Subject: Robot cell for yarn bobbins

Hello,

We run bobbin logistics inside yarn mills and build our own equipment. We need a fenced robot cell in which a six-axis arm takes bobbins off pallets and hangs them on peg trolleys that our people push in and out. We will build 50 a year. We weld and machine, we own no dies, and our assembly hoist lifts 1,250 kg.

The bobbins are 360 mm across and 118 wide, with a 110 bore. They weigh 10 kg, at most 15. They arrive on 1,110 mm square pallets, nine to a layer, ten layers, with a 1,120 x 1,110 x 15 board between layers. The cell must take the boards away too. Two bobbin pallets should be in reach at once.

A trolley must carry at least 40 bobbins and pass a door 1.0 m wide and 3.6 m high. One side of it should be filled within five minutes. While the arm works, a 500 N push along the lane must not shift it.

The arm will also serve other jobs, so it is rated for 210 kg at a tool face to ISO 9409-1-125-6-M10. Our technicians must be able to change its wrist on site as one unit.

The equipment must fit a plot 7.0 m along the trolley lane by 6.5 m deep. Both ends of the lane open onto aisles. The floor may be opened to 320 mm. Mills are dry but full of lint. They supply 400 V and air at 6 bar. No oil may reach the yarn, and no bobbin may drop if the air fails.

Guarding follows ISO 10218, ISO 13855 and ISO 13857.

Regards,
Head of Equipment

**Design reasoning**

**What the arm has to reach and carry**

Three bobbins of 15 kg and a gripper of about 40 kg make 85 kg, so the bobbins don't size the arm. The 210 kg rating does: 2,060 N at the tool face.

The trolley sets the height. Four columns by six rows on two faces give 48 pegs. The top row stands 2,595 above the floor. Link and forearm span 1,110 + 1,118 = 2,228 between shoulder and wrist centre. With the arm on the floor, the top outer peg would need 2,239. I put it on a 600 pedestal, which brings that distance down to about 1,770. The lowest corner bobbin on a pallet needs about 1,920.

**Three bobbins at a time**

One chuck would mean 24 trips for a trolley face, and a nine-bobbin head would be as large as the pallet. A pallet row is three, so I take three chucks. Bobbins lie at 370 on the pallet. On the trolley I want more than 10 between neighbours, so its pegs stand at 416, and air slides move the outer chucks out by 46.

Each chuck spreads three rubber-sleeved fingers inside the bore. Drawn in, they leave 8 all round. A spring does the spreading and air only releases, so a bobbin stays held when the air fails: 700 N x 0.6 friction / 9.81 is 43 kg, against 15 at rest. Four suction cups lift the boards. Extended, they reach 19 beyond the fingers; drawn back 110, they end 11 clear of the bobbins' faces.

**Holding up the shoulder**

I estimate the link at 110 kg, elbow and forearm at 160, and the wrist at 90. With the rated load stretched out at 85° of lean, the shoulder sees about 9.5 kN m. Its reducer is rated for 4.9. A larger reducer and motor would load axis 1 as well, and a gas or hydraulic balancer brings charge checks and oil into a yarn hall. I use nested coil springs in a can. At full lean they pull 30 kN on a lever of 0.23 m, which gives 7 kN m.

Leaning forward, the worst place is then near 30°: 6.8 kN m of weight less 2.2 from the springs leaves 4.6 of the 4.9, so the estimated 6.8 may grow by only 4%. Leaning back 30° with the forearm behind, the springs give only 1.9, and all of the 4.9 is used.

The other axes, at rated motor torque and 80% through the gears:

- Axis 1 carries no weight. The motor gives 5,100 N m and the reducer 4,900. At the peak of 12,250, a full load at full stretch (about 2,850 kg m²) gets to 123°/s in half a second.
- Axis 3 needs about 3,900 N m with the forearm level. The motor gives 5,000, the reducer 4,900.
- Axes 4 and 5 need a little under 500 N m with three heavy bobbins. Their reducers take 980 and 1,000. For these two axes a 210 kg tool may have its centre of mass up to about 240 mm beyond the tool face; in its worst pose the shoulder allows none of that.
- Axis 6 needs 61 N m for one heavy bobbin on an outer chuck. The reducer takes 600.

Each reducer is a bought cycloidal unit whose own main bearings carry the joint; axis 5 has a support bearing on its far side as well.

**Wrist motors at the elbow**

Three 12 kg motors at the wrist would add 36 x 9.81 x 1.1 = 390 N m at the shoulder and use up its margin. They go on the back of the elbow's gearbox and drive through three nested shafts of 60, 38 and 20. The inner two turn at up to 1,630 and 2,080 rpm and would whirl near 8,000 and 3,200. Most of the reduction, 57:1, sits in the wrist, which keeps the torque in the shafts low; a much higher ratio would bring the inner one near its whirling speed.

The wrist plugs into three splines and comes off by twelve M8 screws, once the oil of the elbow and axis 4 is drained and the gripper's lines are off. The wheels stay in the elbow, so nobody has to set gears on site.

**Castings, plate and tube**

At 50 a year without dies, the hollow arm parts are sand castings with cores, milled at their seats. Welded boxes would need the same bored seats, and oil-tight welds as well. Base, column, wrist body and swing housing are ductile iron. Link, elbow and forearm are A356-T6, because their weight hangs on the shoulder. The balancer can is A356-T6 too.

The pedestal is welded S235 plate and tube, stress-relieved before its pads are faced. Axis 2 can pass on at most 12.25 kN m from its reducer and 7 from the springs. Over 1,140 between anchor rows that is 17 kN, shared by four M20 anchors. Trolleys, track and fence are mainly sawn tube and laser-cut plate.

**Keeping oil in and cables whole**

The gears run in six oil rooms, each filled by measure; lip seals, O-rings and flange sealant close them. Axis 1 is hollow. Its oil stands below the top of a sleeve round the cable tube, and its reducer is sealed underneath. The loom rises through that tube with 950 mm free to take 185° of twist each way. Power cables are 10 mm² for the 22 A motors and 1.5 mm² for the 8 A ones. Closed sleeves keep lint off them.

**A trolley that docks itself**

A hand latch can be forgotten, and a driven conveyor is more than a pushed trolley needs. I use a detent: a ramp under the deck presses a sprung pin down, and the pin's cone then draws the trolley to the middle of a V. Air draws the pin only on the controller's command. The cylinder reaches 267 below the floor, which sets the pit at 285. The rails lie level with the floor.

There are three stations. The arm loads only the middle one; the others hold an empty and a full trolley. The castors form a diamond, so a trolley turns on its middle wheels. With one face full of 15 kg bobbins, the bare trolley's centre of mass would lie 85 off the middle, and it would tip at about 10°. People push and turn it by hand in that state, so four steel plates welded into the deck frame add 150 kg of ballast. They bring the 85 down to 68, and I estimate that they raise the angle to 13°; a tilt test has to show whether that is enough. With both faces full a trolley weighs about 1,120 kg. On an uneven floor its two middle castors may carry all of it, 560 each, so the castors are rated for 600. That is only 7% more, so the first trolley must be weighed; above 1,200 kg it needs stronger castors.

**People near the cell**

The boards' corners pass some 300 mm from the fence. Mesh with openings of 70 to 75 would need 850 to moving parts. With a 40 pitch, 200 is enough. At the front and back, whatever moves higher than 1,000 must also stay 800 from a fence of 1,800, so that nobody reaches it over the top. A safety-rated space limit in the controller sees to both.

The lane's ends stay open behind light grids. These stand too near to stop the arm in time, so floor scanners look further out: 1,600 x 0.6 + 1,200 − 60 + 100 = 2,200 beyond a reach of 3,220, which is 5,420 from axis 1.

**Building it**

Pedestal, base, column, link, elbow, balancer, forearm, wrist and gripper follow in that order. The balancer is closed under a press. The loom goes in with axis 1 at zero, before the connector panel is closed. Each dock unit lifts out of the floor by four screws with its leads on.

**Check against the brief**

- Plot 7.0 x 6.5 m: met for what is laid out here, 6.14 x 5.82 m over aprons, post feet and stop boxes. The control cabinet is still to be designed, and the plot leaves a strip 0.68 m deep for it. The scanner fields reach further, into both aisles, and anyone walking there stops the arm.
- Floor opening 320: met, 285.
- At least 40 bobbins a trolley: met, 48. The second face needs the trolley rolled out, turned and docked again.
- Door 1.0 x 3.6 m: met, 0.86 x 3.23 m.
- Two bobbin pallets in reach, boards removed: met, the farthest bobbin needs 1,920 of the 2,228. Two more pallets take the boards.
- One side in five minutes: to be tested. Three columns take six trips, the fourth column six single ones, and there are up to three boards. That allows 20 s a move.
- 500 N along the lane: to be tested. The 400 N spring on a 40° flank gives only 336 N without friction; with friction I estimate 900 N. If an oiled pin gives way below 500, its spring must be raised to about 600 N, which holds without friction. A full trolley faster than about 0.3 m/s rides over the pin. Nothing yet keeps it from running into someone in the aisle, so that protection is missed. Before release the lane's exit needs a buffered stop, opened by hand and closing by itself. Its place, latch and stroke have to be worked out: at 1 m/s a full trolley brings 560 J, and it must neither tip nor shed bobbins.
- 210 kg: to be tested. With the load's centre of mass at the tool face, the estimated masses leave the shoulder no margin when it leans back. If the parts weigh more, the balancer needs more preload. A tool that reaches further out must be lighter, or be kept out of that pose.
- Tool face: met, six M10 threads and a hole for a 10 pin on a 125 circle, round an 80 pilot.
- Wrist change: open. It comes off as one unit, but its 90 kg must be drawn some 570 straight out, and the cradle for that isn't in the model yet.
- Hoist 1,250 kg: the arm is estimated at 1,070 kg, to be weighed.
- Supplies: missed until there is a cabinet. The motors are wound for 400 V and the air units work at 6 bar, but the amplifiers, fuses and stop circuit that feed them have to be chosen and laid out.
- Grip without air: shown at rest only. An emergency stop with 15 kg bobbins has to be tried; if one slips, the chucks need stronger springs.
- Lint: open. The gripper's ball rails need covers, and the scanners' windows a cleaning interval.
- Pushing by hand: not shown. The force to start a full trolley and pass the dock's ramp has to be measured.
- No oil on the yarn: sealed throughout, to be proved in running.
- Guarding: laid out to the standards, but the 0.6 s to a standstill is assumed and must be measured with a full load. At the front only 100 mm is left for stopping, so the arm creeps there at 150 mm/s. The 200 gap under the fence, and the way over its short side panels, are guarded by the scanners alone.
- 50 a year: met by processes without dies.

One part will wear out early. The tool cable and hose loop round the wrist at a radius down to 18 near the ends of axes 4 and 6, where 40 is usual. The controller's limits for both axes must be drawn in to where the loop keeps 40; bobbin work goes nowhere near the present ones. For other jobs the 40 is missed until the angles are found on the first arm, by turning each axis with the loom fitted. The model doesn't have these limits yet, and it still lacks the buffered stop at the lane's exit, the wrist's cradle, the covers of the gripper's ball rails and the control cabinet.

design.py (build123d, millimetres) builds the pieces and their assembly, and ends with product, the parts list, where each made piece names the folder of its shop programs. Its other words: bodies: what moves as one, the first standing still; joins: how the copies of a body hold; joints: a tree, each at 0 in the pose drawn; stops: copies that meet at the end of a range; loops: pins that close a linkage; couples: gears, screws, belts and cables; followers: pushed along until they touch; springs: their two ends; order: each copy with the way it comes from, and how far; show: about six seconds of the product at work; stands: false if it is held, hung or bolted down; mounted: what a wall, door or bench holds; pushed: stays until it is moved on; yearly: how many are made in a year; spec: the ratings, loads, sizes and flows of such a product; drives: what moves each axis; tools: tool points with their payload; harnesses: wires and cables with their ends, holds and runs, cut to length; tolerances: datums, sizes and fits that matter, by piece. Part 1 of 5:

FILE: design.py
"""Bobbin handling cell: a six-axis arm with a three-chuck gripper on a pedestal, peg trolleys on a sunk track, pallets and fence."""
import functools
import math
from collections import defaultdict
from contextlib import contextmanager
from typing import NamedTuple

from build123d import *


# ---------------------------------------------------------------- axes and pose
PEDESTAL_H = 600
SHOULDER_OUT, SHOULDER_UP = 375, 690
LINK_LENGTH = 1110
ELBOW_OFFSET, FOREARM_LENGTH = 200, 1100
FLANGE_OUT = 215
HEADING, LEAN, DROOP, TOOL_TURN = 165, 12, 24.5, -15  # column from +x, link from upright, forearm under level, flange
BASE_HEADING = 90  # axis 1 is zero toward the trolleys

# ---------------------------------------------------------------- shop sizes
STOCK = 3  # machining allowance on castings
LEAD = 0.5  # lead-in chamfer
EDGE_BREAK = 0.4  # on the large plates whose cut edges a hand meets
RAMP = (2.5, 30)  # lead-in for an O-ring or a lip seal: length and angle
LIP_RAMP = (2.5, 20)  # where a DIN 3760 lip climbs onto its shaft: most rise, and angle
PROUD = 0.1  # a bearing's ring stands out of its seat by this, so that its keeper presses on it
SHIM = 1  # as drawn; each shim is picked at assembly, from 0.7 to 1.3 in steps of 0.05
PLAY = 0.04  # comes off a spigot or a running shaft
TIGHT = 0.02  # interference of a bearing's ring or a pressed pin
PITCH = {3: 0.5, 4: 0.7, 5: 0.8, 6: 1, 8: 1.25, 10: 1.5, 12: 1.75, 16: 2, 20: 2.5, 24: 3}
CLEAR = {3: 3.4, 4: 4.5, 5: 5.5, 6: 6.6, 8: 9, 10: 11, 12: 13.5, 16: 17.5, 20: 22, 24: 26}
HEAD = {3: (5.5, 2.5), 4: (7, 3), 5: (8.5, 4), 6: (10, 5), 8: (13, 6), 10: (16, 8), 12: (18, 10), 16: (24, 14), 20: (30, 17)}  # across, key
PIN_SHANK = {10: 8, 16: 12, 20: 16}  # of a locating pin, by its head
X, Y, Z = Vector(1, 0, 0), Vector(0, 1, 0), Vector(0, 0, 1)
MIDDLE = [(0, 0)]


def shrink(d):
    """The interference of a keyed gear, which slides on at 170 C."""
    return min(0.04, round(0.0012 * d, 2))


def facing(way, x=0, y=0, z=0):
    """The plane through a point that looks along an axis."""
    return Plane((x, y, z), x_dir=Y if way.X else X, z_dir=way)


def ring(pcd, angles, start=0):
    """Points on a pitch circle: so many, evenly spaced, or at the angles listed."""
    angles = [360 * k / angles for k in range(angles)] if isinstance(angles, int) else angles
    return [(pcd / 2 * math.cos(math.radians(a + start)), pcd / 2 * math.sin(math.radians(a + start))) for a in angles]


def corners(w, h, x=0, y=0):
    return [(x + i * w / 2, y + j * h / 2) for i, j in ((1, 1), (-1, 1), (-1, -1), (1, -1))]


class Seat(NamedTuple):
    """A round machined face in `plane`, cleared for `high` above it. kind: "face" (open all round), "recess", "fit", "spigot" (round a boss of `inner`) or "back" (under a flange)."""
    name: str
    plane: Plane
    d: float
    high: float
    inner: float = 0
    kind: str = "face"
    lead: tuple = (LEAD, 45)


class Holes(NamedTuple):
    """Holes that go down from `plane`. kind: "drill", "tap", "ream" or "notch" (ends in a drill's point); sink: a counterbore's diameter and depth; way: a wall that the tap drill goes on through."""
    name: str
    plane: Plane
    points: list
    d: float
    depth: float
    kind: str = "drill"
    through: bool = False
    sink: tuple = (0, 0)
    way: float = 0
    fine: float = 0

    @property
    def pitch(self):
        return self.fine or PITCH[self.d] if self.kind == "tap" else 0


def tapped(name, plane, points, d, depth, through=False, **more):
    return Holes(name, plane, points, d, depth, "tap", through, **more)


def cleared(name, plane, points, screw, depth, sink=0):
    return Holes(name, plane, points, CLEAR[screw], depth, "drill", True, (HEAD[screw][0] + 2, sink) if sink else (0, 0))


def counterbores(features):
    return [Seat(f"counterbore, {f.name}", Plane(f.plane.location * Pos(*p, -f.sink[1])), *f.sink, 0, "recess") for f in features if f.sink[1] for p in f.points]


class Reducer(NamedTuple):
    """A cycloidal reducer with its main bearings and lip seal. Its flange seats on z = 0, and its carrier looks along +z."""
    body: float
    flange: float
    pcd: float
    count: int
    screw: int
    carrier: float
    out_points: list
    out_screw: int
    back: float
    thick: float
    front: float
    face: float
    bore: float
    ratio: float
    kg: float
    rated: float

    @property
    def points(self):
        return ring(self.pcd, self.count, 180 / self.count)

    @property
    def play(self):
        """Comes off both spigots."""
        return round(self.body / 3000, 2)


class Motor(NamedTuple):
    """A servomotor with brake and resolver. Its flange seats on z = 0, and its shaft points to -z."""
    square: float
    pilot: float
    pcd: float
    screw: int
    flange: float
    body: float
    length: float
    shaft: float
    key: tuple
    socket: float
    torque: float
    rpm: float
    top_rpm: float
    amps: float
    kg: float

    @property
    def points(self):
        return ring(self.pcd, 4, 45)


class Spline(NamedTuple):
    """An involute spline; its hob runs out in a neck."""
    module: float
    teeth: int
    neck: float

    @property
    def tip(self):
        return round(self.module * (self.teeth + 2), 1)

    @property
    def bore(self):
        return round(self.module * (self.teeth - 2), 1)

    @property
    def root(self):
        return round(self.module * (self.teeth - 2.5), 1)


class Gear(NamedTuple):
    """Teeth from z = 0 to `wide`. bore and hub: turned steps (d, z0, z1); key: a spline, or a key's width and height above the shaft."""
    module: float
    teeth: int
    wide: float
    key: tuple
    bore: list = ()
    hub: list = ()


class Shaft(NamedTuple):
    """Turned steps and grooves (d, z0, z1), splines (spline, z at the end, z at the shoulder), and ramps: the z of each shoulder that a seal's lip climbs."""
    outside: list
    inside: list = ()
    splines: list = ()
    rings: list = ()
    inner_rings: list = ()
    holes: list = ()
    ramps: list = ()

    @property
    def grooves(self):
        return [*self.rings, *((spline.root - 0.1, *sorted((z, z + math.copysign(spline.neck, end - z)))) for spline, end, z in self.splines)]


# ---------------------------------------------------------------- drives
# The gears run in oil, CLP 150, at 15 m/s at most. Carrier, motor and cover faces are set in flange sealant
# There are six oil rooms, each with filler and drain, and filled by measure: axis 1, axis 2, axis 3, the elbow's gears, axis 4, and the wrist with axes 5 and 6.
J1_BOLT_ANGLES = (45, 60, 75, 90, 105, 120, 135, 150, 180, 195, 210, 225, 315, 330)
R1 = Reducer(460, 520, 490, 16, 12, 440, ring(390, J1_BOLT_ANGLES), 16, 60, 40, 65, 85, 138, 44, 110, 4900)
R2 = Reducer(284, 325, 304, 16, 12, 253, ring(205, 12), 16, 45, 30, 75, 90, 48, 265, 57, 4900)
R3 = R2._replace(ratio=250)
R4 = Reducer(195, 232, 214, 12, 8, 170, ring(145, 8, 22.5), 10, 25, 25, 43, 55, 64, 33, 19, 980)
R5 = Reducer(179, 208, 194, 16, 6, 152, ring(120, 8, 22.5), 10, 20, 20, 40, 46, 40, 57, 13, 1000)
R6 = Reducer(160, 183, 171, 12, 6, 118, ring(98, 12, 15), 8, 22, 16, 28, 35, 24, 57, 8.5, 600)
# At 80% through the gears, the motors' rated torques give 5100, 5300, 5000, 1190, 1030 and 820 N m at axes 1 to 6.
BIG = Motor(174, 114.3, 200, 12, 18, 270, 330, 28, (8, 3), 42, 25, 3000, 5300, 22, 29)  # key: width, and height above the shaft
SMALL = Motor(130, 110, 145, 8, 12, 205, 255, 22, (6, 2.5), 26, 15, 2500, 3000, 8, 12)
OVERLOAD = 2.5  # of motors and reducers, for a second
SHAFT_OUT, SHOULDER_AT, PILOT_OUT = 60, 6, 5
BACKLASH = 0.2
J4_D, J5_D, J6_D = 60, 38, 20  # the three coaxial wrist shafts
J4_JOURNAL = 50
J4_SPLINE, J5_SPLINE, J6_SPLINE = (Spline(0.8, teeth, 9) for teeth in (60, 41, 20))  # each passes clear through its shaft's seal
J5_MITRE, J6_MITRE = Gear(2, 32, 15, Spline(0.6, 56, 7)), Gear(1.5, 24, 14.5, Spline(0.6, 22, 7))
J5_MITRE_AT, J6_MITRE_AT = 27, 13.5  # front face from the cones' apex
BEARINGS = {"6010": (50, 80, 16), "3810": (50, 65, 12), "3806": (30, 42, 10), "3807": (35, 47, 10), "3902": (15, 28, 10), "6302": (15, 42, 13), "6912": (60, 85, 13)}
SEALS = {"J4 shaft seal": (J4_D, 75, 8), "J5 shaft seal": (J5_D, 62, 7), "J6 shaft seal": (J6_D, 26, 4), "Journal seal": (60, 80, 7)}
SNAP_RINGS = {"SW35": (33.7, 38.3, 1.5), "SB28": (25.7, 29.2, 1.2)}  # bore, outside, thickness
SHIMS = {"J5 shim": (35, 40), "J6 shim": (15, 20), "Bearing shim": (36, 42)}  # bore, outside
SHIM_PILOT, END_PLAY = 0.6, 0.05
COLLAR = 8
SEAL_CORD, SEAL_AT = 3, -8  # O-ring on each reducer's spigot
PLUG_D, PLUG_PITCH, PLUG_IN, PLUG_OUT, PLUG_TAPER = 12, 1.5, 7, 3, 1 / 16  # DIN 906 taper plug; it wedges tight in a DIN 158 port with 3 still standing out


def pinion_for(motor, teeth, wide, length):
    """Keyed, and shrunk on up to the shoulder of the motor's shaft."""
    return Gear(2.5, teeth, wide, motor.key, [(motor.shaft - shrink(motor.shaft), 0, length)], [(motor.shaft + 14, wide, length)])


def apart(a, b):
    return a.module * (a.teeth + b.teeth) / 2


# ---------------------------------------------------------------- features
def rounded(points, radius=0):
    """A polygon with round corners; a point's third number is its own radius."""
    with BuildSketch() as sketch:
        flat = [tuple(p[:2]) for p in points]
        area = sum(a[0] * b[1] - b[0] * a[1] for a, b in zip(flat, flat[1:] + flat[:1]))
        Polygon(*(flat if area > 0 else flat[::-1]), align=None)
        for x, y, r in ((*p, radius)[:3] for p in points):
            if r:
                fillet(sketch.vertices().sort_by_distance((x, y, 0))[0], r)
    return sketch.sketch


def wrapped(*circles):
    """The outline of a band stretched anticlockwise round circles (x, y, r)."""
    runs = []
    for (x0, y0, r0), (x1, y1, r1) in zip(circles, circles[1:] + circles[:1]):
        turn = math.atan2(y1 - y0, x1 - x0) - math.acos((r0 - r1) / math.hypot(x1 - x0, y1 - y0))
        out = Vector(math.cos(turn), math.sin(turn))
        runs.append((Vector(x0, y0) + out * r0, Vector(x1, y1) + out * r1))
    with BuildSketch() as sketch:
        with BuildLine():
            for (a, b), (c, _) in zip(runs, runs[1:] + runs[:1]):
                Line(a, b)
                TangentArc(b, c, tangent=b - a)
        make_face()
    return sketch.sketch


def slab(sketch, z0, z1, plane=Plane.XY, edge=0, taper=0):
    """A sketch extruded from z0 to z1 above a plane, with both rims rounded by `edge`."""
    with BuildPart() as part:
        with BuildSketch(plane.offset(z0)):
            add(sketch)
        extrude(amount=z1 - z0, taper=taper)
        if edge:
            fillet(part.faces().filter_by(plane).edges(), edge)
    return part.part


def cheek(sketch, y0, y1, edge=0):
    """A sketch in x and z, extruded from y0 to y1."""
    return slab(sketch, -y1, -y0, Plane.XZ, edge)


def block(x0, x1, y0, y1, z0, z1, edge=0):
    with BuildPart() as part:
        with Locations((x0, y0, z0)):
            Box(x1 - x0, y1 - y0, z1 - z0, align=Align.MIN)
        if edge:
            fillet(part.edges(), edge)
    return part.part


def spun(profile, plane=Plane.XY):
    """A profile of (radius, height[, corner radius]) revolved about a plane's normal."""
    with BuildPart() as part:
        with BuildSketch(Plane(plane.origin, x_dir=plane.x_dir, z_dir=-plane.y_dir)):
            add(rounded(profile))
        revolve(axis=Axis(plane.origin, plane.z_dir))
    return part.part


def drum(d, z0, z1, plane=Plane.XY, bore=0):
    return spun([(bore / 2, z0), (d / 2, z0), (d / 2, z1), (bore / 2, z1)], plane)


def lofted(rows, ruled=False):
    """A solid through sketches at heights: rows of (z, sketch)."""
    with BuildPart() as part:
        for z, sketch in rows:
            with BuildSketch(Plane.XY.offset(z)):
                add(sketch)
        loft(ruled=ruled)
    return part.part


def stepped(steps, side=1, ramps=()):
    """The (radius, z) line of turned steps (d, z0, z1) with a lead-in on each open corner, or a lip's ramp; side is -1 in a bore."""
    line = []
    for k, (d, z0, z1) in enumerate(steps):
        for n, z, way in ((k - 1, z0, 1), (k + 1, z1, -1)):
            high = side * (d - steps[n][0]) / 2 if 0 <= n < len(steps) else 2 * LEAD
            rise = run = min(LEAD, high / 2)
            if z in ramps:
                rise = min(LIP_RAMP[0], high)
                run = round(rise / math.tan(math.radians(LIP_RAMP[1])), 1)
            line += [(d / 2 - side * rise, z), (d / 2, z + way * run)][::way] if high > 0 else [(d / 2, z)]
    return [b for a, b in zip([None, *line], line) if not a or math.dist(a, b) > 1e-6]


def turned(outside, inside=(), ramps=()):
    return spun(stepped(outside, 1, ramps) + (stepped(inside, -1)[::-1] if inside else [(0, outside[-1][2]), (0, outside[0][1])]))


def cutters(feature):
    """What a seat or a set of holes takes away."""
    r = feature.d / 2
    if isinstance(feature, Seat):
        if feature.kind in ("fit", "spigot") and feature.lead:
            long, angle = feature.lead
            top, flare, boss = feature.high + 0.1, (long + 0.1) * math.tan(math.radians(angle)), feature.inner / 2
            if feature.kind == "fit":
                return [spun([(0, 0), (r, 0), (r, feature.high - long), (r + flare, top), (0, top)], feature.plane)]
            return [spun([(boss, 0), (r, 0), (r, top), (boss - flare, top), (boss, feature.high - long)], feature.plane)]
        return [drum(feature.d, 0, feature.high, feature.plane, feature.inner * (feature.kind in ("spigot", "back")))]
    wide, deep = feature.sink
    profile = [(0, 1), (wide / 2, 1), (wide / 2, -deep), (r, -deep)] if deep else [(0, 1), (r, 1)]
    end = feature.depth + feature.through
    profile.append((r, -end))
    if feature.kind == "notch":
        end += 0.6 * r
    elif feature.kind == "tap" and not feature.through:
        core, end = r - feature.pitch / 2, max(end + 3 * feature.pitch, feature.way + 1)
        profile += [(core, -feature.depth), (core, -end)]
    hole = spun([*profile, (0, -end)])
    return [feature.plane.location * Pos(x, y) * hole for x, y in feature.points]


def machined(blank, features):
    """A blank with its seats and holes cut."""
    with BuildPart() as part:
        add(blank)
        for kind in (Seat, Holes):
            if tools := [tool for feature in features if isinstance(feature, kind) for tool in cutters(feature)]:
                add(tools, mode=Mode.SUBTRACT)
    return part.part


def key_on(d, key, z0, z1, room=0):
    """A key on +x of a shaft; with room, the way for it in a hub."""
    return block(d / 2 - 2, d / 2 + key[1] + room, -key[0] / 2, key[0] / 2, z0, z1)


class Plate(NamedTuple):
    """A flat piece: corner points, thickness, and round holes as (d, points)."""
    outline: list
    thick: float
    holes: tuple = ()
    radius: float = 3


def plate(size):
    with BuildPart() as part:
        with BuildSketch():
            add(rounded(size.outline, size.radius)) if isinstance(size.outline, list) else Circle(size.outline / 2)
            for d, points in size.holes:
                with Locations(*points):
                    Circle(d / 2, mode=Mode.SUBTRACT)
        extrude(amount=size.thick)
    return part.part


def edges_broken(blank):
    """A flat blank with both rims of its outline and its holes chamfered."""
    with BuildPart() as part:
        add(blank)
        chamfer(part.faces().filter_by(Plane.XY).edges(), EDGE_BREAK)
    return part.part


class Bar(NamedTuple):
    """A sawn length of a section, standing on z = 0."""
    kind: str
    w: float
    h: float
    wall: float
    length: float


def bar(size):
    kind, w, h, wall, length = size
    with BuildPart() as part:
        with BuildSketch():
            if kind == "box":
                RectangleRounded(w, h, 1.5 * wall)
                RectangleRounded(w - 2 * wall, h - 2 * wall, 0.5 * wall, mode=Mode.SUBTRACT)
            elif kind == "rect":
                Rectangle(w, h)
            elif kind == "tube":
                Circle(w / 2)
                Circle(w / 2 - wall, mode=Mode.SUBTRACT)
            else:
                Polygon((0, 0), (w, 0), (w, wall), (wall, wall), (wall, h), (0, h), align=None)
        extrude(amount=length)
    return part.part


def flank(gear, r, tooth, side, backlash):
    """A point on the involute of a gear or spline that has a tooth on +x."""
    pitch = gear.module * gear.teeth / 2

    def roll(radius):
        angle = math.acos(min(pitch * math.cos(math.radians(20)) / radius, 1))
        return math.tan(angle) - angle

    angle = 2 * math.pi * tooth / gear.teeth + side * ((math.pi * gear.module - backlash) / (4 * pitch) + roll(pitch) - roll(r))
    return r * math.cos(angle), r * math.sin(angle)


def toothed(gear, backlash=0):
    """The section of a hobbed gear or spline."""
    m, pitch = gear.module, gear.module * gear.teeth / 2
    root, tip = pitch - 1.25 * m, pitch + m
    start = max(pitch * math.cos(math.radians(20)), root)
    at = functools.partial(flank, gear, backlash=backlash)
    edges = []
    for k in range(gear.teeth):
        for side in (-1, 1):
            edges.append(Edge.make_three_point_arc(*(at(r, k, side) for r in (start, (start + tip) / 2, tip))))
            if start > root:
                edges.append(Edge.make_line(at(root, k, side), at(start, k, side)))
        edges += [Edge.make_line(at(tip, k, -1), at(tip, k, 1)), Edge.make_line(at(root, k, 1), at(root, k + 1, -1))]
    return Face(Wire.combine(edges)[0])


def spline_way(spline):
    """The corners of the broach for a hub that slides on a spline."""
    radii = spline.root / 2, spline.module * (spline.teeth / 2 - 0.2), spline.tip / 2 + 0.1
    return [flank(spline, r, k, side, -3 * PLAY) for k in range(spline.teeth) for side in (-1, 1) for r in radii[::-side]]


def spur(gear):
    """An involute spur gear, with a tooth and the keyway on +x."""
    low, high = gear.bore[0][1], gear.bore[-1][2]
    d, z0, z1 = min(gear.bore)
    with BuildPart() as part:
        extrude(toothed(gear, BACKLASH), amount=gear.wide, dir=Z)
        if gear.hub:
            add(turned(sorted([*gear.hub, (max(gear.hub)[0] + 2, 0, gear.wide)], key=lambda step: step[1])))
        add(spun([(0, low), *stepped(gear.bore, -1), (0, high)]), mode=Mode.SUBTRACT)
        add(slab(rounded(spline_way(gear.key)), z0, z1) if isinstance(gear.key, Spline) else key_on(round(d), gear.key, z0, z1, 0.2), mode=Mode.SUBTRACT)
    return part.part


def shaft(size):
    with BuildPart() as part:
        add(turned(size.outside, size.inside, size.ramps))
        for d, z0, z1 in size.grooves:
            add(drum(2 * d, z0, z1, bore=d), mode=Mode.SUBTRACT)
        for groove in size.inner_rings:
            add(drum(*groove), mode=Mode.SUBTRACT)
        for spline, end, shoulder_z in size.splines:
            gaps = Face(Wire.make_circle(spline.tip), [toothed(spline).outer_wire()])
            add(slab(gaps, *sorted((end, shoulder_z + math.copysign(1, end - shoulder_z)))), mode=Mode.SUBTRACT)
    return machined(part.part, size.holes)


def ring_groove(name, z, way):
    """The groove for a snap ring that bears on z."""
    bore, outside, thick = SNAP_RINGS[name]
    return (bore if name.startswith("SW") else outside, *sorted((z, z + way * (thick + 0.1))))


def hollowed(skin, rooms):
    with BuildPart() as part:
        add(skin)
        for room in rooms:
            add(room, mode=Mode.SUBTRACT)
    return part.part


def oil_port(plane, wall):
    """For a filler or drain plug"""
    return tapped("oil port", plane, MIDDLE, PLUG_D, min(wall, 13), wall <= 15, way=wall, fine=PLUG_PITCH)


# ---------------------------------------------------------------- harness clamps
CLAMP_UP, CLAMP_LONG, CLAMP_WIDE = 32, 30, 86
CLAMP_HOLES = [(-33, 0), (33, 0)]
TRUNK_D, ARM_LOOM_D, TOOL_LOOM_D = 47, 37, 14.5


def clamp_pad(plane, deep):
    """A cast pad for a clamp that stands on `plane`; the harness runs along the plane's y."""
    return slab(rounded(corners(CLAMP_WIDE + 6, CLAMP_LONG + 6), 8), -deep, STOCK, plane)


def clamp_cuts(plane):
    return [Seat("clamp pad", plane, 100, STOCK + 1), tapped("clamp screws", plane, CLAMP_HOLES, 6, 14)]


# ---------------------------------------------------------------- end stops and zero marks
# Axes 1, 2, 3 and 5 meet their buffers 1 degree beyond the controller's limits.
OVERRUN = 1
LIMITS = {"J1": (-185, 185), "J2": (-50, 85), "J3": (-120, 155), "J5": (-125, 125)}
ENDS = {axis: (low - OVERRUN, high + OVERRUN) for axis, (low, high) in LIMITS.items()}
BUFFER_D, BUFFER_H, WRIST_BUFFER_D, WRIST_BUFFER_H = 50, 20, 20, 8
# Each gauge cartridge reaches across its joint. The gauge pushes its pin out, and the axis is zeroed where the pin drops into the other link's notch
SHORT_STEM, LONG_STEM, GAUGE_GAP = 45, 60, 2


def gauge_hole(plane, wall):
    return tapped("gauge cartridge", plane, MIDDLE, 8, 10, way=wall)


def notch(plane):
    return Holes("zero notch", plane, MIDDLE, 8, 1, "notch")


def buffer_holes(planes):
    return [tapped("buffer", plane, MIDDLE, 10, 22) for plane in planes]


# ---------------------------------------------------------------- base
BASE_WALL, BASE_DECK, BASE_TOP, NECK_D = 14, 225, 290, 592
BASE_ROWS = [(4, 385, 345, -375, 130, 225), (175, 345, 315, -345, 165, 205), (235, 285, 285, -285, 167, 167)]  # z, half width, front, rear, front and rear corner
FOOT_H, FEET = 35, corners(640, 550)
BASE_BOLTS = corners(780, 600) + corners(660, 710)
BASE_PINS = [(-395, -230), (395, -230)]
BOX_W, BOX_H, BOX_Y = 300, 210, -440
PANEL = facing(-Y, 0, BOX_Y, 4 + BOX_H / 2)
PANEL_SCREWS = corners(BOX_W - 24, BOX_H - 24) + [(0, BOX_H / 2 - 12), (0, 12 - BOX_H / 2)]
HATCH_SCREWS = corners(176, 76)
BASE_CLAMP, LEDGE_T = facing(Z, 0, -250, 24), 16  # on a cast ledge, where a key reaches it through the panel's opening
BASE_EARTH = facing(-Y, -112, BOX_Y + 60, 42)
# Axis 1 turns more than once round, so its stop trails: the column's dog pushes it along a bar to either buffer
DOG_R, DOG_W, STOP_BAR_D, STOP_BAR_Y, STOP_BAR_Z = 360, 30, 35, -338, 252
TRAILING_STOP = Bar("rect", 50.8, 63.5, 0, 108)
TRAILING_STOP_HOLES = [Holes("bar", facing(X, TRAILING_STOP.w / 2, 0, 36), MIDDLE, STOP_BAR_D + 0.5, TRAILING_STOP.w, through=True)]
PAST_REAR = math.radians(ENDS["J1"][1] - 180)
STOP_TRAVEL = round(DOG_R * math.sin(PAST_REAR) + DOG_W / 2 * math.cos(PAST_REAR) + TRAILING_STOP.w / 2) + 1
EAR_X = STOP_TRAVEL + TRAILING_STOP.w / 2 + BUFFER_H
EAR_OUT = BOX_W / 2 - 2
STOP_BAR = Shaft([(STOP_BAR_D - 0.08, -EAR_OUT - 6, EAR_OUT + 6)], rings=[ring_groove("SW35", side * EAR_OUT, side) for side in (1, -1)])
J1_GAUGE_PCD, J1_GAUGE_TURN = 570, -38


def base_row(half, front, rear, front_cut, rear_cut, wall=0):
    half, front, rear, ease = half - wall, front - wall, rear + wall, 0.6 * wall
    right = [(half - rear_cut + ease, rear), (half, rear + rear_cut - ease), (half, front - front_cut + ease), (half - front_cut + ease, front)]
    return right + [(-x, y) for x, y in right[::-1]]


def hatch_plane(side):
    """The middle of a rear corner face of the base."""
    low, high = ([Vector(side * x, y, row[0]) for x, y in base_row(*row[1:])[:2]] for row in BASE_ROWS[:2])
    along = (low[1] - low[0]) * side
    return Plane((low[0] + low[1] + high[0] + high[1]) / 4, x_dir=along, z_dir=along.cross(high[0] - low[0]))


BASE_CUTS = [
    *(Seat("foot", facing(-Z, x, y), 310, STOCK + 0.5) for x, y in FEET),
    Holes("locating pins", facing(-Z), [(x, -y) for x, y in BASE_PINS], 20, FOOT_H, "ream", True),
    Seat("neck", facing(Z, z=BASE_TOP), NECK_D + 6, STOCK + 1, 530),
    Seat("reducer flange seat", facing(Z, z=BASE_DECK), 548, BASE_TOP - BASE_DECK, R1.body - 10, "recess"),
    Seat("reducer bore", facing(Z, z=BASE_DECK - 34), R1.body, 34, R1.body, "fit", RAMP),
    tapped("reducer screws", facing(Z, z=BASE_DECK), R1.points, R1.screw, 23),
    cleared("foot bolts", facing(-Z), BASE_BOLTS, 24, FOOT_H),
    *(Seat("bolt seat", facing(Z, x, y, FOOT_H - 2), 50, 3) for x, y in BASE_BOLTS),
    Seat("panel face", PANEL, 372, STOCK + 1, 150),
    tapped("panel screws", PANEL, PANEL_SCREWS, 6, 12),
    *(cut for side in (1, -1) for cut in (
        Seat("snap ring seat", facing(X * side, side * EAR_OUT, STOP_BAR_Y, STOP_BAR_Z), 46, 3, 0, "recess"),
        Holes("stop bar", facing(X * side, side * EAR_OUT, STOP_BAR_Y, STOP_BAR_Z), MIDDLE, STOP_BAR_D, EAR_OUT - EAR_X, through=True))),
]
BASE_JIG = [notch(facing(Z, *ring(J1_GAUGE_PCD, [BASE_HEADING + J1_GAUGE_TURN])[0], BASE_TOP)), tapped("earth screw", BASE_EARTH, MIDDLE, 6, 12),
            tapped("clamp screws", facing(-Z, *BASE_CLAMP.offset(-LEDGE_T).origin), CLAMP_HOLES, 6, LEDGE_T, True),
            *(tapped("hatch screws", hatch_plane(side), HATCH_SCREWS, 5, 8.5) for side in (1, -1))]


@functools.cache
def base_form():
    """The skin and the cored rooms."""
    with BuildPart() as part:
        add(lofted([(z, rounded(base_row(*row), 30)) for z, *row in BASE_ROWS], True))
        add(drum(NECK_D, 170, BASE_TOP + STOCK))
        add([slab(rounded(corners(220, 230, x, y), 45), -STOCK, FOOT_H) for x, y in FEET])
        add(slab(rounded(corners(BOX_W, BOX_H), 12), -190, STOCK, PANEL))
        ear = rounded([(-240, 195), (-240, 286), (STOP_BAR_Y - 34, 286, 25), (STOP_BAR_Y - 54, 195)])
        add([slab(ear, EAR_X, BOX_W / 2, Plane.YZ), slab(ear, -BOX_W / 2, -EAR_X, Plane.YZ)])
    with BuildPart() as room:
        inside = [(-10, BASE_ROWS[0]), (4, BASE_ROWS[0]), (168, BASE_ROWS[1]), (BASE_DECK - 32, (0, 318, 302, -318, 166, 188))]
        add(lofted([(z, rounded(base_row(*row[1:], BASE_WALL), 20)) for z, row in inside], True))
        add(slab(rounded(corners(BOX_W - 44, BOX_H - 44), 12), -135, 10, PANEL))
        add([slab(rounded(corners(148, 56), 14), -24, 6, hatch_plane(side)) for side in (1, -1)])
        add(slab(rounded(corners(36, 36, -6, -6), 8), -20, 0, BASE_EARTH), mode=Mode.SUBTRACT)
        add(slab(rounded([(-70, -125, 0), (70, -125, 0), (46, 20), (-46, 20)], 8), -LEDGE_T, 0, BASE_CLAMP), mode=Mode.SUBTRACT)
    return part.part, [room.part]


def make_base():
    return machined(hollowed(*base_form()), BASE_CUTS + BASE_JIG)


SHEET_T = 3.04
HATCH = Plate(corners(196, 96), SHEET_T, [(CLEAR[5], HATCH_SCREWS)], 8)
POWER_AT, POWER_CUT, POWER_HOLES = (-85, 0), (36, 112), (32, 130)  # size 24B bulkhead housing
POWER_SCREWS = corners(*POWER_HOLES, *POWER_AT)
LOCK_T, WASHER_T, NUT_H, LUG_T = 0.7, 1.6, 5.2, 1  # M6 serrated washer, end washer, nut and ring lug
DATA_AT, TOOL_AT, AIR_AT, EARTH_AT = (-25, -58), (20, -58), (60, -58), (100, -58)
BOARD_W, BOARD_H, BOARD_T, BOARD_AT, BOARD_GAP = 150, 100, 1.6, (40, 25), 10
BOARD_HOLES = corners(BOARD_W - 10, BOARD_H - 10)
RESOLVER_PLUGS = [(22.5 * (k - 2.5), -33) for k in range(6)]
BOARD_SCREWS = [(x + BOARD_AT[0], y + BOARD_AT[1]) for x, y in BOARD_HOLES]
CONNECTOR_PANEL = Plate(corners(BOX_W, BOX_H), SHEET_T, [(CLEAR[6], [*PANEL_SCREWS, EARTH_AT]), (CLEAR[4], POWER_SCREWS), (CLEAR[3], BOARD_SCREWS), (20.4, [DATA_AT]), (16.4, [TOOL_AT, AIR_AT])], 12)


def make_hatch():
    return plate(HATCH)


def make_connector_panel():
    with BuildPart() as part:
        add(plate(CONNECTOR_PANEL))
        add(slab(rounded(corners(*POWER_CUT, *POWER_AT), 3), 0, SHEET_T), mode=Mode.SUBTRACT)
    return part.part


def make_trailing_stop():
    return machined(bar(TRAILING_STOP), TRAILING_STOP_HOLES)


def make_stop_bar():
    return shaft(STOP_BAR)


def make_resolver_board():
    return plate(Plate(corners(BOARD_W, BOARD_H), BOARD_T, [(3.2, BOARD_HOLES)], 0))


# ---------------------------------------------------------------- rotating column
RIM_D, RIM_Z, FLOOR_Z, J1_PAD_Z = 600, 295, 420, 425
CARRIER_Z = BASE_DECK + R1.face
J1_GEAR_Z, J1_SLEEVE_D = 366, 125  # the oil stands under the sleeve's top, so none runs into the cable way
J1_GEAR = Gear(2.5, 128, 25, (12, 3), [(J1_SLEEVE_D - shrink(J1_SLEEVE_D), 0, 25)])
J1_PINION = pinion_for(BIG, 22, 30, J1_PAD_Z - SHOULDER_AT - J1_GEAR_Z + 1)
J1_FILLER = oil_port(facing(Z, -115, -60, FLOOR_Z), 20)
J1_DRAIN = oil_port(Plane(Rot(0, 0, -45) * facing(X, R1.body / 2, 0, 13 - R1.back).location), 10)  # in the reducer's case, behind the right hatch
J1_MOTOR = facing(Z, 0, -apart(J1_GEAR, J1_PINION), J1_PAD_Z)
TOWER_R, TOWER_Y = 185, (-70, 95)
HUB_Y = 105  # where the link seats on its reducer
J2_MOTOR = facing(-Y, SHOULDER_OUT, -30, SHOULDER_UP)
TRUNNION_X, TRUNNION_Z, BALANCER_Y = -348, 700, 245
YOKE_IN, YOKE_OUT = 178, 208  # the yoke's walls, from the balancer's axis
TRUNNION_D, TRUNNION_SCREWS = 45, ring(72, 4, 45)
CABLE_TUBE = Bar("tube", 101.6, 101.6, 3.2, 262)
TUBE_WAY, COLLAR_SCREWS = 120, ring(140, (60, 180, 300))  # the V-ring passes on its tube
MAST_X, MAST_T, MAST_CLAMP_Z = 32, 6.35, 800
MAST_SCREWS = [(125, -28), (125, 28)]
TOWER_CLAMP = facing(Z, SHOULDER_OUT + 30, -40, SHOULDER_UP + TOWER_R + 5)
STOP_BLOCK, J2_STOP_R, DOG_Y = (222, 197), 213, (106, 157)  # the block's rear and front faces, as the link leans
J2_DOGS = {side: Rot(0, face - end, 0) * Pos(side * BUFFER_H, 0, 0) for side, face, end in zip((1, -1), STOP_BLOCK, ENDS["J2"])}
J2_GAUGE = Plane(J2_DOGS[-1] * facing(Y, -42, DOG_Y[1], 200).location)  # on the link, which is zeroed upright
J2_NOTCH = Plane(Pos(SHOULDER_OUT, 0, SHOULDER_UP) * J2_GAUGE.offset(-LONG_STEM - GAUGE_GAP).location)


def shoulder(way, y):
    return facing(way, SHOULDER_OUT, y, SHOULDER_UP)


def yoke_face(side):
    return facing(Y * side, TRUNNION_X, BALANCER_Y + side * (YOKE_OUT + 2), TRUNNION_Z)


J1_BOLTS = cleared("carrier screws", facing(Z, z=FLOOR_Z), R1.out_points, 16, FLOOR_Z - CARRIER_Z, 17)
J2_BOLTS = cleared("carrier screws", J2_MOTOR, R2.out_points, 16, HUB_Y - R2.face - J2_MOTOR.origin.Y, 17)
COLUMN_CUTS = [
    Seat("rim", facing(-Z, z=RIM_Z), RIM_D + 6, STOCK + 1, R1.carrier - 10),
    Seat("axis 1 carrier seat", facing(-Z, z=CARRIER_Z), R1.carrier, CARRIER_Z - RIM_Z, 330, "fit"),
    Seat("axis 1 motor pad", J1_MOTOR, 250, STOCK + 1, 100),
    Seat("axis 1 motor pilot", J1_MOTOR.offset(-8), BIG.pilot, 8, 60, "fit"),
    Seat("cable tube bore", facing(Z, z=FLOOR_Z - 22), TUBE_WAY, 22, TUBE_WAY, "recess"),
    *counterbores([J1_BOLTS]),
    tapped("axis 1 motor screws", J1_MOTOR, BIG.points, BIG.screw, 20),
    Seat("screw head room", shoulder(Y, 58), 335, TOWER_Y[1] - 58, 270, "recess"),
    Seat("case room", shoulder(Y, 27), 292, 31, 240, "recess"),
    Seat("axis 2 carrier seat", shoulder(Y, HUB_Y - R2.face), R2.carrier, 12, 60, "fit"),
    Seat("axis 2 motor seat", J2_MOTOR, 270, 40, 100, "recess"),
    Seat("axis 2 motor pilot", J2_MOTOR.offset(-8), BIG.pilot, 8, 60, "fit"),
    J2_BOLTS,
    tapped("axis 2 motor screws", J2_MOTOR, BIG.points, BIG.screw, 20),
    *(cut for side in (1, -1) for cut in (
        Seat("trunnion face", yoke_face(side), 112, STOCK + 1),
        Seat("trunnion bore", yoke_face(side).offset(-34), TRUNNION_D, 34, TRUNNION_D, "fit"),
        tapped("trunnion screws", yoke_face(side), TRUNNION_SCREWS, 8, 16))),
]
J1_GAUGE = facing(Z, *ring(J1_GAUGE_PCD, [J1_GAUGE_TURN])[0], BASE_TOP + GAUGE_GAP + SHORT_STEM)
COLUMN_JIG = [J1_BOLTS._replace(sink=(0, 0)), gauge_hole(J1_GAUGE, SHORT_STEM), notch(J2_NOTCH), tapped("collar screws", facing(Z, z=FLOOR_Z), COLLAR_SCREWS, 6, 10), tapped("mast screws", facing(Z, z=FLOOR_Z), MAST_SCREWS, 8, 12),
              tapped("clamp screws", TOWER_CLAMP, CLAMP_HOLES, 6, 14), J1_FILLER,
              tapped("fork lugs", facing(Y, -134, BALANCER_Y + YOKE_OUT + 6, 530), [(-102, 0), (102, 0)], 16, 22)]


@functools.cache
def column_form():
    eye = (TRUNNION_X, TRUNNION_Z, 72)
    outer_y = BALANCER_Y + YOKE_OUT
    with BuildPart() as outer_wall:
        add(cheek(wrapped(eye, (-232, 404, 15), (136, 402, 12), (0, 505, 80)), outer_y - 100, outer_y + 10))
        add(slab(rounded([(outer_y, 800), (outer_y - 30, 800), (outer_y - 30, 508, 40), (outer_y - 85, 394), (outer_y - 50, 394), (outer_y, 500, 40)]), -500, 300, Plane.YZ), mode=Mode.INTERSECT)
    with BuildPart() as part:
        add(spun([(0, RIM_Z - STOCK), (RIM_D / 2, RIM_Z - STOCK), (RIM_D / 2, 318, 6), (232, 326, 16), (232, 384, 12), (262, 400), (0, 400)]))
        add(slab(rounded([(440, -85, 30), (440, 125, 60), (225, 215, 150), (130, 405, 40), (-255, 405, 20), (-290, 60, 300), (-285, -130, 200), (-120, -295, 150), (120, -295, 150), (260, -120, 120)]), 392, FLOOR_Z, edge=8))
        add(slab(rounded(corners(186, 186), 22), -40, STOCK, J1_MOTOR))
        add(drum(112, -105, -30, J1_MOTOR))
        add(cheek(wrapped((SHOULDER_OUT, SHOULDER_UP, TOWER_R), (245, 352, 22), (275, 352, 22), (405, 440, 40)), *TOWER_Y, edge=14))
        add([outer_wall.part, block(190, 250, TOWER_Y[0] + 4, TOWER_Y[1] - 4, 322, 405, 8)])
        add(cheek(wrapped(eye, (-240, 415, 15), (-100, 415, 15)), BALANCER_Y - YOKE_OUT, BALANCER_Y - YOKE_IN, edge=6))
        add([drum(104, -10, STOCK, yoke_face(side)) for side in (1, -1)])
        add([cheek(wrapped((x - 14, 530, 17), (x + 14, 530, 17)), outer_y - 10, outer_y + 6) for x in (-236, -32)])
        add(slab(rounded(corners(CLAMP_WIDE + 6, CLAMP_LONG), 8), -35, 0, TOWER_CLAMP))
        add(cheek(rounded([(285, RIM_Z + 2), (DOG_R, RIM_Z + 2), (DOG_R, 385), (285, 345)]), -DOG_W / 2, DOG_W / 2))  # dog of axis 1
        rear, front = ([(Rot(0, face, 0) * Pos(0, 0, r)).position + shoulder(Y, 0).origin for r in (HUB_R + 8, 245)] for face in STOP_BLOCK)
        add(cheek(rounded([*((p.X, p.Z, 4) for p in rear[::-1] + front), (front[1].X + 8, FLOOR_Z - 4), (rear[1].X, FLOOR_Z - 4)]), TOWER_Y[1] - 16, DOG_Y[1] - 5))  # stop block of axis 2
        add(drum(2 * HUB_R + 12, TOWER_Y[1], DOG_Y[1], shoulder(Y, 0)), mode=Mode.SUBTRACT)
        add([drum(24, -22, 0, J1_GAUGE), cheek(wrapped((J2_NOTCH.origin.X, J2_NOTCH.origin.Z, 10), (J2_NOTCH.origin.X - 42, J2_NOTCH.origin.Z, 24)), TOWER_Y[1] - 22, TOWER_Y[1])])
        for turn, y, long in ((45, 30, 30), (-48, 12, 85)):  # ribs on the tower
            add(Pos(SHOULDER_OUT, 0, SHOULDER_UP) * Rot(0, turn, 0) * cheek(rounded([(-long, TOWER_R - 25), (30, TOWER_R - 8), (0, TOWER_R + 24, 10)]), y - 12, y + 12))
        add(cheek(rounded([(240, 432), (418, 432), (445, 505), (320, 505), (228, 565)], 14), TOWER_Y[0] - 20, TOWER_Y[1] - 22, edge=8), mode=Mode.SUBTRACT)  # pocket in the leg
        add(slab(rounded(corners(150, 150, -25, 262), 25), FLOOR_Z - 8, FLOOR_Z + 5), mode=Mode.SUBTRACT)  # the balancer dips into this
        add(spun([(140, -4, 8), (163, -4, 8), (163, 100), (140, 100)], shoulder(Y, 0)), mode=Mode.SUBTRACT)  # hollow in the ring
    with BuildPart() as room:  # gear room and the hollow in the tower's foot
        add(spun([(0, 280), (172, 280), (172, 400, 5), (0, 400)]))
        add(cheek(rounded([(140, 345), (240, 350), (278, 354), (385, 412), (230, 408), (140, 396)], 12), TOWER_Y[0] + 24, TOWER_Y[1] - 24, edge=10))
        add(drum(72, -85, 10, J1_MOTOR))
    return part.part, [room.part, drum(70, -80, 20, J2_MOTOR)]


def make_column():
    return machined(hollowed(*column_form()), COLUMN_CUTS + COLUMN_JIG)


def make_cable_tube():
    return bar(CABLE_TUBE)


def make_tube_guard():
    return turned([(CABLE_TUBE.w - 2 * CABLE_TUBE.wall, -10, 0), (CABLE_TUBE.w, 0, 4)], [(90, -10, 4)])


TUBE_COLLAR = Plate(156, 4.76, [(102, [(0, 0)]), (CLEAR[6], COLLAR_SCREWS)])
MAST_FOOT = Plate(corners(70, 84, 115, 0), MAST_T, [(CLEAR[8], MAST_SCREWS)])
MAST_UP = MAST_CLAMP_Z - FLOOR_Z
MAST_WEB = Plate([(84, MAST_T, 0), (146, MAST_T, 0), (76, MAST_UP + 20, 10), (MAST_X + MAST_T, MAST_UP + 20, 0), (MAST_X + MAST_T, MAST_UP - 20, 0), (56, MAST_UP - 70, 20)], 2 * MAST_T)
MAST_HEAD = Plate(corners(CLAMP_WIDE, 54), MAST_T)
MAST_HEAD_HOLES = [tapped("clamp screws", facing(Z, z=MAST_T), CLAMP_HOLES, 6, MAST_T, True)]


def make_tube_collar():
    return plate(TUBE_COLLAR)


def make_mast_foot():
    return plate(MAST_FOOT)


def make_mast_web():
    return plate(MAST_WEB)


def make_mast_head():
    return machined(plate(MAST_HEAD), MAST_HEAD_HOLES)


def make_j1_gear():
    return spur(J1_GEAR)


def make_j1_pinion():
    return spur(J1_PINION)


# ---------------------------------------------------------------- link arm: axis 2 along y, the arm along z
LINK_ROWS = [(20, 173, 112), (100, 163, 120), (190, 145, 148), (350, 130, 192), (550, 122, 222), (800, 124, 232), (950, 131, 228), (1110, 140, 221)]  # z, half width, inner face
LINK_BACK = [(330, -60), (338, 20), (392, 187), (406, 330), (406, 905), (385, 985), (312, 1112)]  # the outer face: y, z
LINK_WALL, HUB_R, HUB_FACE = 16, 180, 208
HEAD_R, HEAD_RING, HEAD_Y, HEAD_FACE = 150, 168, 215, 319
CRANK = (-240, 10)  # the balancer's pin
CRANK_FACE, FORK_GAP, CRANK_PIN_D = 328, 56, 25
LINK_PADS, LINK_WINDOWS = (303, 821), (390, 820)
LINK_CLAMPS = [facing(-Y, 0, 206, 510), facing(-Y, 0, 206, 620)]
HORN_TURN, HORN_R, HORN_D, HORN_Y = 70, 202, 50, HEAD_Y - 4  # the elbow's stop boss
J3_DOG_Y = (174, 262)
J3_DOGS = {side: Pos(0, 0, LINK_LENGTH) * Rot(0, HORN_TURN + end - 90, 0) * Pos(side * (HORN_D / 2 + BUFFER_H), 0, 0) for side, end in zip((-1, 1), ENDS["J3"])}
LINK_BUFFERS = [Plane(frame * facing(-X * side, 0, y, r).location) for dogs, y, r in ((J2_DOGS, DOG_Y[0] + BUFFER_D / 2, J2_STOP_R), (J3_DOGS, 200, HORN_R)) for side, frame in dogs.items()]
HORN = Rot(0, HORN_TURN, 0) * facing(Y, 0, HORN_Y, HORN_R).location
J3_GAUGE = Plane(Pos(0, GAUGE_GAP + SHORT_STEM, LINK_LENGTH) * HORN)  # axis 3 is zeroed with the elbow square
HUB_PORTS = [oil_port(Plane(Rot(0, turn, 0) * Pos(0, 172, HUB_R)), 52) for turn in (120, 180)]  # filled with the link leaning back
HEAD_PORTS = [oil_port(Plane(Pos(0, 0, LINK_LENGTH) * Rot(0, turn, 0) * Pos(0, 287, HEAD_R + 1)), 24) for turn in (0, 100)]  # drained with the link leaning forward
LINK_CUTS = [
    Seat("axis 2 flange seat", facing(-Y, y=HUB_Y), 2 * HUB_R + 4, STOCK + 1, R2.body - 10),
    Seat("axis 2 reducer bore", facing(-Y, y=HUB_Y + 50), R2.body, 50, R2.body - 24, "fit", RAMP),
    tapped("axis 2 reducer screws", facing(-Y, y=HUB_Y), R2.points, R2.screw, 28),
    Seat("axis 3 flange seat", facing(-Y, 0, HEAD_Y, LINK_LENGTH), 2 * HEAD_RING + 4, STOCK + 1, R3.body - 10),
    Seat("axis 3 reducer bore", facing(-Y, 0, HEAD_Y + 50, LINK_LENGTH), R3.body, 50, R3.body - 24, "fit", RAMP),
    tapped("axis 3 reducer screws", facing(-Y, 0, HEAD_Y, LINK_LENGTH), R3.points, R3.screw, 24),
    *(cut for plane in LINK_CLAMPS for cut in clamp_cuts(plane)),
    Holes("balancer pin", facing(Y, CRANK[0], CRANK_FACE + 16, CRANK[1]), [(0, 0)], CRANK_PIN_D, 180, "ream", True, (46, 16)),
    *(tapped("dress pad", facing(Y, 0, 413, z), [(-35, 0), (0, 0), (35, 0)], 10, 14) for z in LINK_PADS),
]
LINK_JIG = [*buffer_holes(LINK_BUFFERS), gauge_hole(J2_GAUGE, DOG_Y[1] - DOG_Y[0]), gauge_hole(J3_GAUGE, SHORT_STEM), *HUB_PORTS, *HEAD_PORTS]

@functools.cache
def link_form():
    with BuildPart() as beam:
        add(lofted([(z, rounded([(half, y), (half, 412), (-half, 412), (-half, y)], 30)) for z, half, y in LINK_ROWS]))
        add(cheek(rounded([(-330, -35, 45), (-100, -35, 0), (-100, 250, 0), (-150, 140, 200)]), 168, 400, edge=10))
        add(slab(rounded([*LINK_BACK, (450, 1112), (450, -60)]), -350, 250, Plane.YZ), mode=Mode.SUBTRACT)
        add(cheek(rounded([(-235, -50), (-40, 60, 400), (220, 66), (220, -50)]), HUB_FACE - 8, 450), mode=Mode.SUBTRACT)
        add(spun([(0, -4), (HEAD_R - 12, -4), (HEAD_R + 12, 100), (0, 100)], facing(Y, 0, HEAD_FACE, LINK_LENGTH)), mode=Mode.SUBTRACT)
    with BuildPart() as room:
        rows = [(82, 166, 118), *LINK_ROWS[2:6], (905, 128, 230), (1000, 133, 226)]
        tops = (338, 372, 388, 388, 388, 386, 356)
        add(lofted([(z, rounded(corners(2 * (half - LINK_WALL), top - y - LINK_WALL - 2, 0, (top + y + LINK_WALL + 2) / 2), 20)) for (z, half, y), top in zip(rows, tops)]))
        add(cheek(rounded([(-174, 2), (-70, 62), (-70, 170), (-112, 160), (-180, 88)], 12), 186, 320, edge=8))
        add(spun([(0, 100), (178, 100), (178, 160), (160, 172), (148, HUB_FACE), (0, HUB_FACE)], facing(Y)), mode=Mode.SUBTRACT)
        add(spun([(0, 200), (166, 200), (166, 253), (148, 279), (148, 295), (180, 420), (0, 420)], facing(Y, z=LINK_LENGTH)), mode=Mode.SUBTRACT)
        add([cheek(wrapped((0, z - 20, 35), (0, z + 20, 35)), 150, 290) for z in LINK_WINDOWS])  # two windows carry the core
    with BuildPart() as part:
        add(beam.part)
        add(spun([(0, HUB_Y - STOCK), (HUB_R, HUB_Y - STOCK), (HUB_R, HUB_FACE, 7), (0, HUB_FACE)], facing(Y)))
        add(spun([(0, HEAD_Y - STOCK), (HEAD_RING, HEAD_Y - STOCK), (HEAD_RING, 254), (HEAD_R, 280), (HEAD_R - 6, HEAD_FACE, 7), (0, HEAD_FACE)], facing(Y, z=LINK_LENGTH)))
        add([cheek(wrapped((-42, z, 19), (42, z, 19)), 395, 413) for z in LINK_PADS])
        add([clamp_pad(plane, 30) for plane in LINK_CLAMPS] + [drum(24, -10, 0, port.plane) for port in HEAD_PORTS])
        add([frame * cheek(rounded([(0, 170), (0, 239, 3), (side * 30, 239, 15), (side * 90, 150)]), *DOG_Y) for side, frame in J2_DOGS.items()])
        add([frame * cheek(rounded([(0, 176), (0, 228), (side * 45, 228), (side * 60, 176)], 4), *J3_DOG_Y) for side, frame in J3_DOGS.items()])
        add(slab(wrapped((0, 0, 12), (0, 40, 20)), 3 - SHORT_STEM, 0, J3_GAUGE))
        add(cheek(rounded([(-340, -60), (-188, -60), (-198, 50, 20), (-240, 170), (-340, 170)]), BALANCER_Y - FORK_GAP / 2, BALANCER_Y + FORK_GAP / 2), mode=Mode.SUBTRACT)
    oil_rooms = [spun([(0, seat - 10), (size.body / 2 - 12, seat - 10), (size.body / 2 - 12, face - 20, 12), (0, face - 20)], facing(Y, z=z))
                 for z, seat, face, size in ((0, HUB_Y, HUB_FACE, R2), (LINK_LENGTH, HEAD_Y, HEAD_FACE, R3))]
    return part.part, [room.part, *oil_rooms]


def make_link_arm():
    return machined(hollowed(*link_form()), LINK_CUTS + LINK_JIG)


# ---------------------------------------------------------------- spring balancer: along x, from its trunnions
CAN_D, CAN_BORE, CAN_FLANGE, CAN_REAR, CAN_FRONT = 300, 280, 335, -232, 376
CAN_SCREWS, CAP_SCREWS = ring(314, 12, 15), ring(146, 6)
CAN_BOSS = YOKE_IN - 3
EYE_BOLTS, EYE_BOLT_Z = (240, -150), CAN_D / 2 + 15
ROD_D, ROD_BACK, ROD_LENGTH, ROD_END_OUT = 50, -170, 615, 45
CAN_CUTS = [
    Seat("front face", facing(X, CAN_FRONT), CAN_FLANGE + 6, STOCK + 3, 270),
    Seat("cover register", facing(X, CAN_FRONT - 8), 288, 8, 270, "fit"),
    tapped("cover screws", facing(X, CAN_FRONT), CAN_SCREWS, 10, 21),
    Seat("rear face", facing(-X, CAN_REAR), 190, STOCK + 3, 110),
    tapped("cap screws", facing(-X, CAN_REAR), CAP_SCREWS, 6, 13),
    *(cut for side in (1, -1) for cut in (
        Seat("trunnion boss", facing(Y * side, y=side * CAN_BOSS), 100, STOCK + 3),
        Seat("trunnion bush bore", facing(Y * side, y=side * (CAN_BOSS - 27)), 50, 27, 0, "fit"))),
]
CAN_JIG = [tapped("eye bolts", facing(Z, z=EYE_BOLT_Z), [(x, 0) for x in EYE_BOLTS], 8, 15)]
CAN_SKIN = [(0, CAN_REAR - STOCK), (86, CAN_REAR - STOCK), (90, CAN_REAR + 3), (136, CAN_REAR + 4, 2), (138, CAN_REAR + 10), (CAN_D / 2, CAN_REAR + 11, 8), (CAN_D / 2, CAN_FRONT - 36, 6), (CAN_FLANGE / 2, CAN_FRONT - 30, 3), (CAN_FLANGE / 2, CAN_FRONT + STOCK), (0, CAN_FRONT + STOCK)]
CAN_ROOM = [(0, CAN_REAR - 10), (60, CAN_REAR - 10), (60, CAN_REAR + 20), (CAN_BORE / 2, CAN_REAR + 20, 10), (CAN_BORE / 2, CAN_FRONT + 10), (0, CAN_FRONT + 10)]


@functools.cache
def can_form():
    with BuildPart() as part:
        add(spun(CAN_SKIN, facing(X)))
        add([spun([(0, 100), (62, 100), (44, CAN_BOSS + STOCK - 1), (0, CAN_BOSS + STOCK)], facing(Y * side)) for side in (1, -1)])
        add([spun([(0, -25), (20, -25), (14, 0), (0, 0)], facing(Z, x, 0, EYE_BOLT_Z)) for x in EYE_BOLTS])
    return part.part, [spun(CAN_ROOM, facing(X))]


def make_balancer_can():
    return machined(hollowed(*can_form()), CAN_CUTS + CAN_JIG)


SPRINGS = {"Outer spring": (25, 270, 6.75), "Middle spring": (20, 212, 9.25), "Inner spring": (16, 164, 11.75)}  # wire, outside, active coils
# The springs are ground flat, the middle one is wound left-handed, and each is centred on a step at both ends.
SPRING_STEP = 5
SPRING_STEPS = [(outside - 2 * wire - 2, k * SPRING_STEP, (k + 1) * SPRING_STEP) for k, (wire, outside, _) in enumerate(SPRINGS.values())]
GUIDE_D, GUIDE_IN, GUIDE_SEAT, GUIDE_OUT, BUSH_D, BUSH_LENGTH, WIPER_T = 70, -260, -6 - 3 * SPRING_STEP, 34, 56, 40, 5
ROD_GUIDE = Shaft([(76.2, GUIDE_IN, GUIDE_SEAT), (GUIDE_D + 4 * TIGHT, GUIDE_SEAT, GUIDE_OUT)],
                  [(BUSH_D, GUIDE_IN, GUIDE_IN + BUSH_LENGTH), (54, GUIDE_IN + BUSH_LENGTH, GUIDE_OUT - WIPER_T - BUSH_LENGTH), (BUSH_D, GUIDE_OUT - WIPER_T - BUSH_LENGTH, GUIDE_OUT)])
CAN_COVER = [*((d, -6 - z1, -6 - z0) for d, z0, z1 in SPRING_STEPS[::-1]), (288 - 4 * PLAY, -6, 0), (CAN_FLANGE, 0, 22), (110, 22, GUIDE_OUT)], [(GUIDE_D, GUIDE_SEAT, GUIDE_OUT)]
CAN_COVER_HOLES = [cleared("cover screws", facing(Z, z=22), CAN_SCREWS, 10, 22, 10)]
CAN_CAP = Plate(166, 4.76, [(CLEAR[6], CAP_SCREWS)])
SPRING_PLATE = [(274, -18, 0), *SPRING_STEPS], [(CLEAR[20], -18, 8), (ROD_D + PLAY, 8, 3 * SPRING_STEP)]
SPRING_SET = 115
TRUNNION_PIN = [(TRUNNION_D - PLAY, -61.5, 0), (96, 0, 10)], ()  # the pins' ends locate the can
TRUNNION_PIN_HOLES = [cleared("trunnion screws", facing(Z, z=10), TRUNNION_SCREWS, 8, 10, 4)]
GREASE_WAY = tapped("grease nipple", facing(Z, z=10), MIDDLE, 8, 8, way=72, fine=1)  # the grease leaves at the pin's end, and flushes the bush
CRANK_PIN = [(CRANK_PIN_D - PLAY, 168 - CRANK_FACE, 0), (44, 0, 12)], ()
CRANK_PIN_HOLES = [tapped("keeper screw", facing(-Z, z=168 - CRANK_FACE), [(0, 0)], 10, 20)]
CRANK_SPACER = [(34, 0, 17)], [(CRANK_PIN_D + 0.1, 0, 17)]
ROD_HOLES = [tapped("rod end", facing(Z, z=ROD_LENGTH), MIDDLE, 24, 54, fine=2), tapped("spring plate screw", facing(-Z), MIDDLE, 20, 40)]  # M24 x 2 for an ISO 12240-4 rod end


def make_can_cover():
    return machined(turned(*CAN_COVER), CAN_COVER_HOLES)


def make_rod_guide():
    return shaft(ROD_GUIDE)


def make_can_cap():
    return plate(CAN_CAP)


def make_spring_plate():
    return turned(*SPRING_PLATE)


def make_balancer_rod():
    return machined(drum(ROD_D, 0, ROD_LENGTH), ROD_HOLES)


def make_trunnion_pin():
    return machined(turned(*TRUNNION_PIN), [*TRUNNION_PIN_HOLES, GREASE_WAY])


def make_crank_pin():
    return machined(turned(*CRANK_PIN), CRANK_PIN_HOLES)


def make_crank_spacer():
    return turned(*CRANK_SPACER)


def spring_seat(name):
    return SPRING_STEP * list(SPRINGS).index(name)


def coil(name):
    wire, outside, _ = SPRINGS[name]
    return drum(outside, 0, SPRING_LENGTH - 2 * spring_seat(name), bore=outside - 2 * wire)


def make_outer_spring():
    return coil("Outer spring")


def make_middle_spring():
    return coil("Middle spring")


def make_inner_spring():
    return coil("Inner spring")


# ---------------------------------------------------------------- elbow housing: axis 3 along y, the forearm along x
GEARBOX_X, GEARBOX_Y, GEARBOX_Z = (150, 272), (-160, 168), (70, 368)
EAR_R, EAR_Y = 160, 85
J3_MOTOR = facing(-Y, y=EAR_Y)
# The three wheels run one in another, shoulder to bearing, and stay in the elbow when the wrist is drawn off. A thrust washer stands 0.5 behind them
GEAR_X, FACE_W, STACK_X = {"J6": 169, "J5": 183, "J4": 198}, 12, GEARBOX_X[1] - 10
J4_HUB, J4_TAIL, J4_GRIP = STACK_X - GEAR_X["J4"], 16, 20
WHEELS = {"J4": Gear(2.5, 54, FACE_W, J4_SPLINE, [(65 - TIGHT, 0, 12), (61, 12, J4_HUB - J4_GRIP - J4_TAIL), (J4_SPLINE.bore, J4_HUB - J4_GRIP - J4_TAIL, J4_HUB - J4_GRIP), (J4_JOURNAL - shrink(J4_JOURNAL), J4_HUB - J4_GRIP, J4_HUB)],
                     [(78, FACE_W, J4_HUB - 7), (68, J4_HUB - 7, J4_HUB - 2), (58, J4_HUB - 2, J4_HUB)]),
          "J5": Gear(2.5, 54, FACE_W, J5_SPLINE, [(42 - TIGHT, 0, 10), (39, 10, 16), (J5_SPLINE.bore, 16, 38)], [(54, FACE_W, 15), (50, 15, 38)]),
          "J6": Gear(2.5, 49, FACE_W, J6_SPLINE, [(J6_SPLINE.bore, 0, 24)], [(33, FACE_W, 14), (30, 14, 24)])}
PINIONS = {name: pinion_for(SMALL, teeth, FACE_W, GEAR_X[name] + FACE_W - GEARBOX_X[0] - SHOULDER_AT) for name, teeth in (("J4", 18), ("J5", 36), ("J6", 41))}
WRIST_MOTORS = {"J4": ring(2 * apart(WHEELS["J4"], PINIONS["J4"]), [212])[0], "J5": (-67.5, 90), "J6": (67.5, 90)}  # y and z from axis 4
THRUST_D, THRUST_T = 32, 1.5
THRUST_X = GEAR_X["J6"] - 0.5 - THRUST_T
TUBE_SPIGOT, TUBE_SCREWS = 150, ring(196, 12, 15)
ELBOW_CLAMP = Plane((-EAR_R - 12, 25, -40), x_dir=Z, z_dir=-X)
ELBOW_BRACKET = Plane((-EAR_R - 12 + MAST_T, 25, -40), x_dir=Z, z_dir=-X)
ELBOW_BRACKET_SCREWS = [(-20, 105), (20, 105)]


def on_forearm(way, x, y=0, z=0):
    return facing(way, x, y, ELBOW_OFFSET + z)


J3_BOLTS = cleared("carrier screws", J3_MOTOR, R3.out_points, 16, HEAD_Y - R3.face - EAR_Y)._replace(sink=(32, 20))  # hardened washers keep the aluminium under 165 MPa
J3_DOWEL = Holes("carrier dowel", facing(Y, y=HEAD_Y - R3.face), [(72, 0)], 16, 22, "ream")
ELBOW_PORTS = [oil_port(plane, 25) for plane in (facing(Z, 205, 68, GEARBOX_Z[1]), facing(-Z, 225, -60, GEARBOX_Z[0]))]
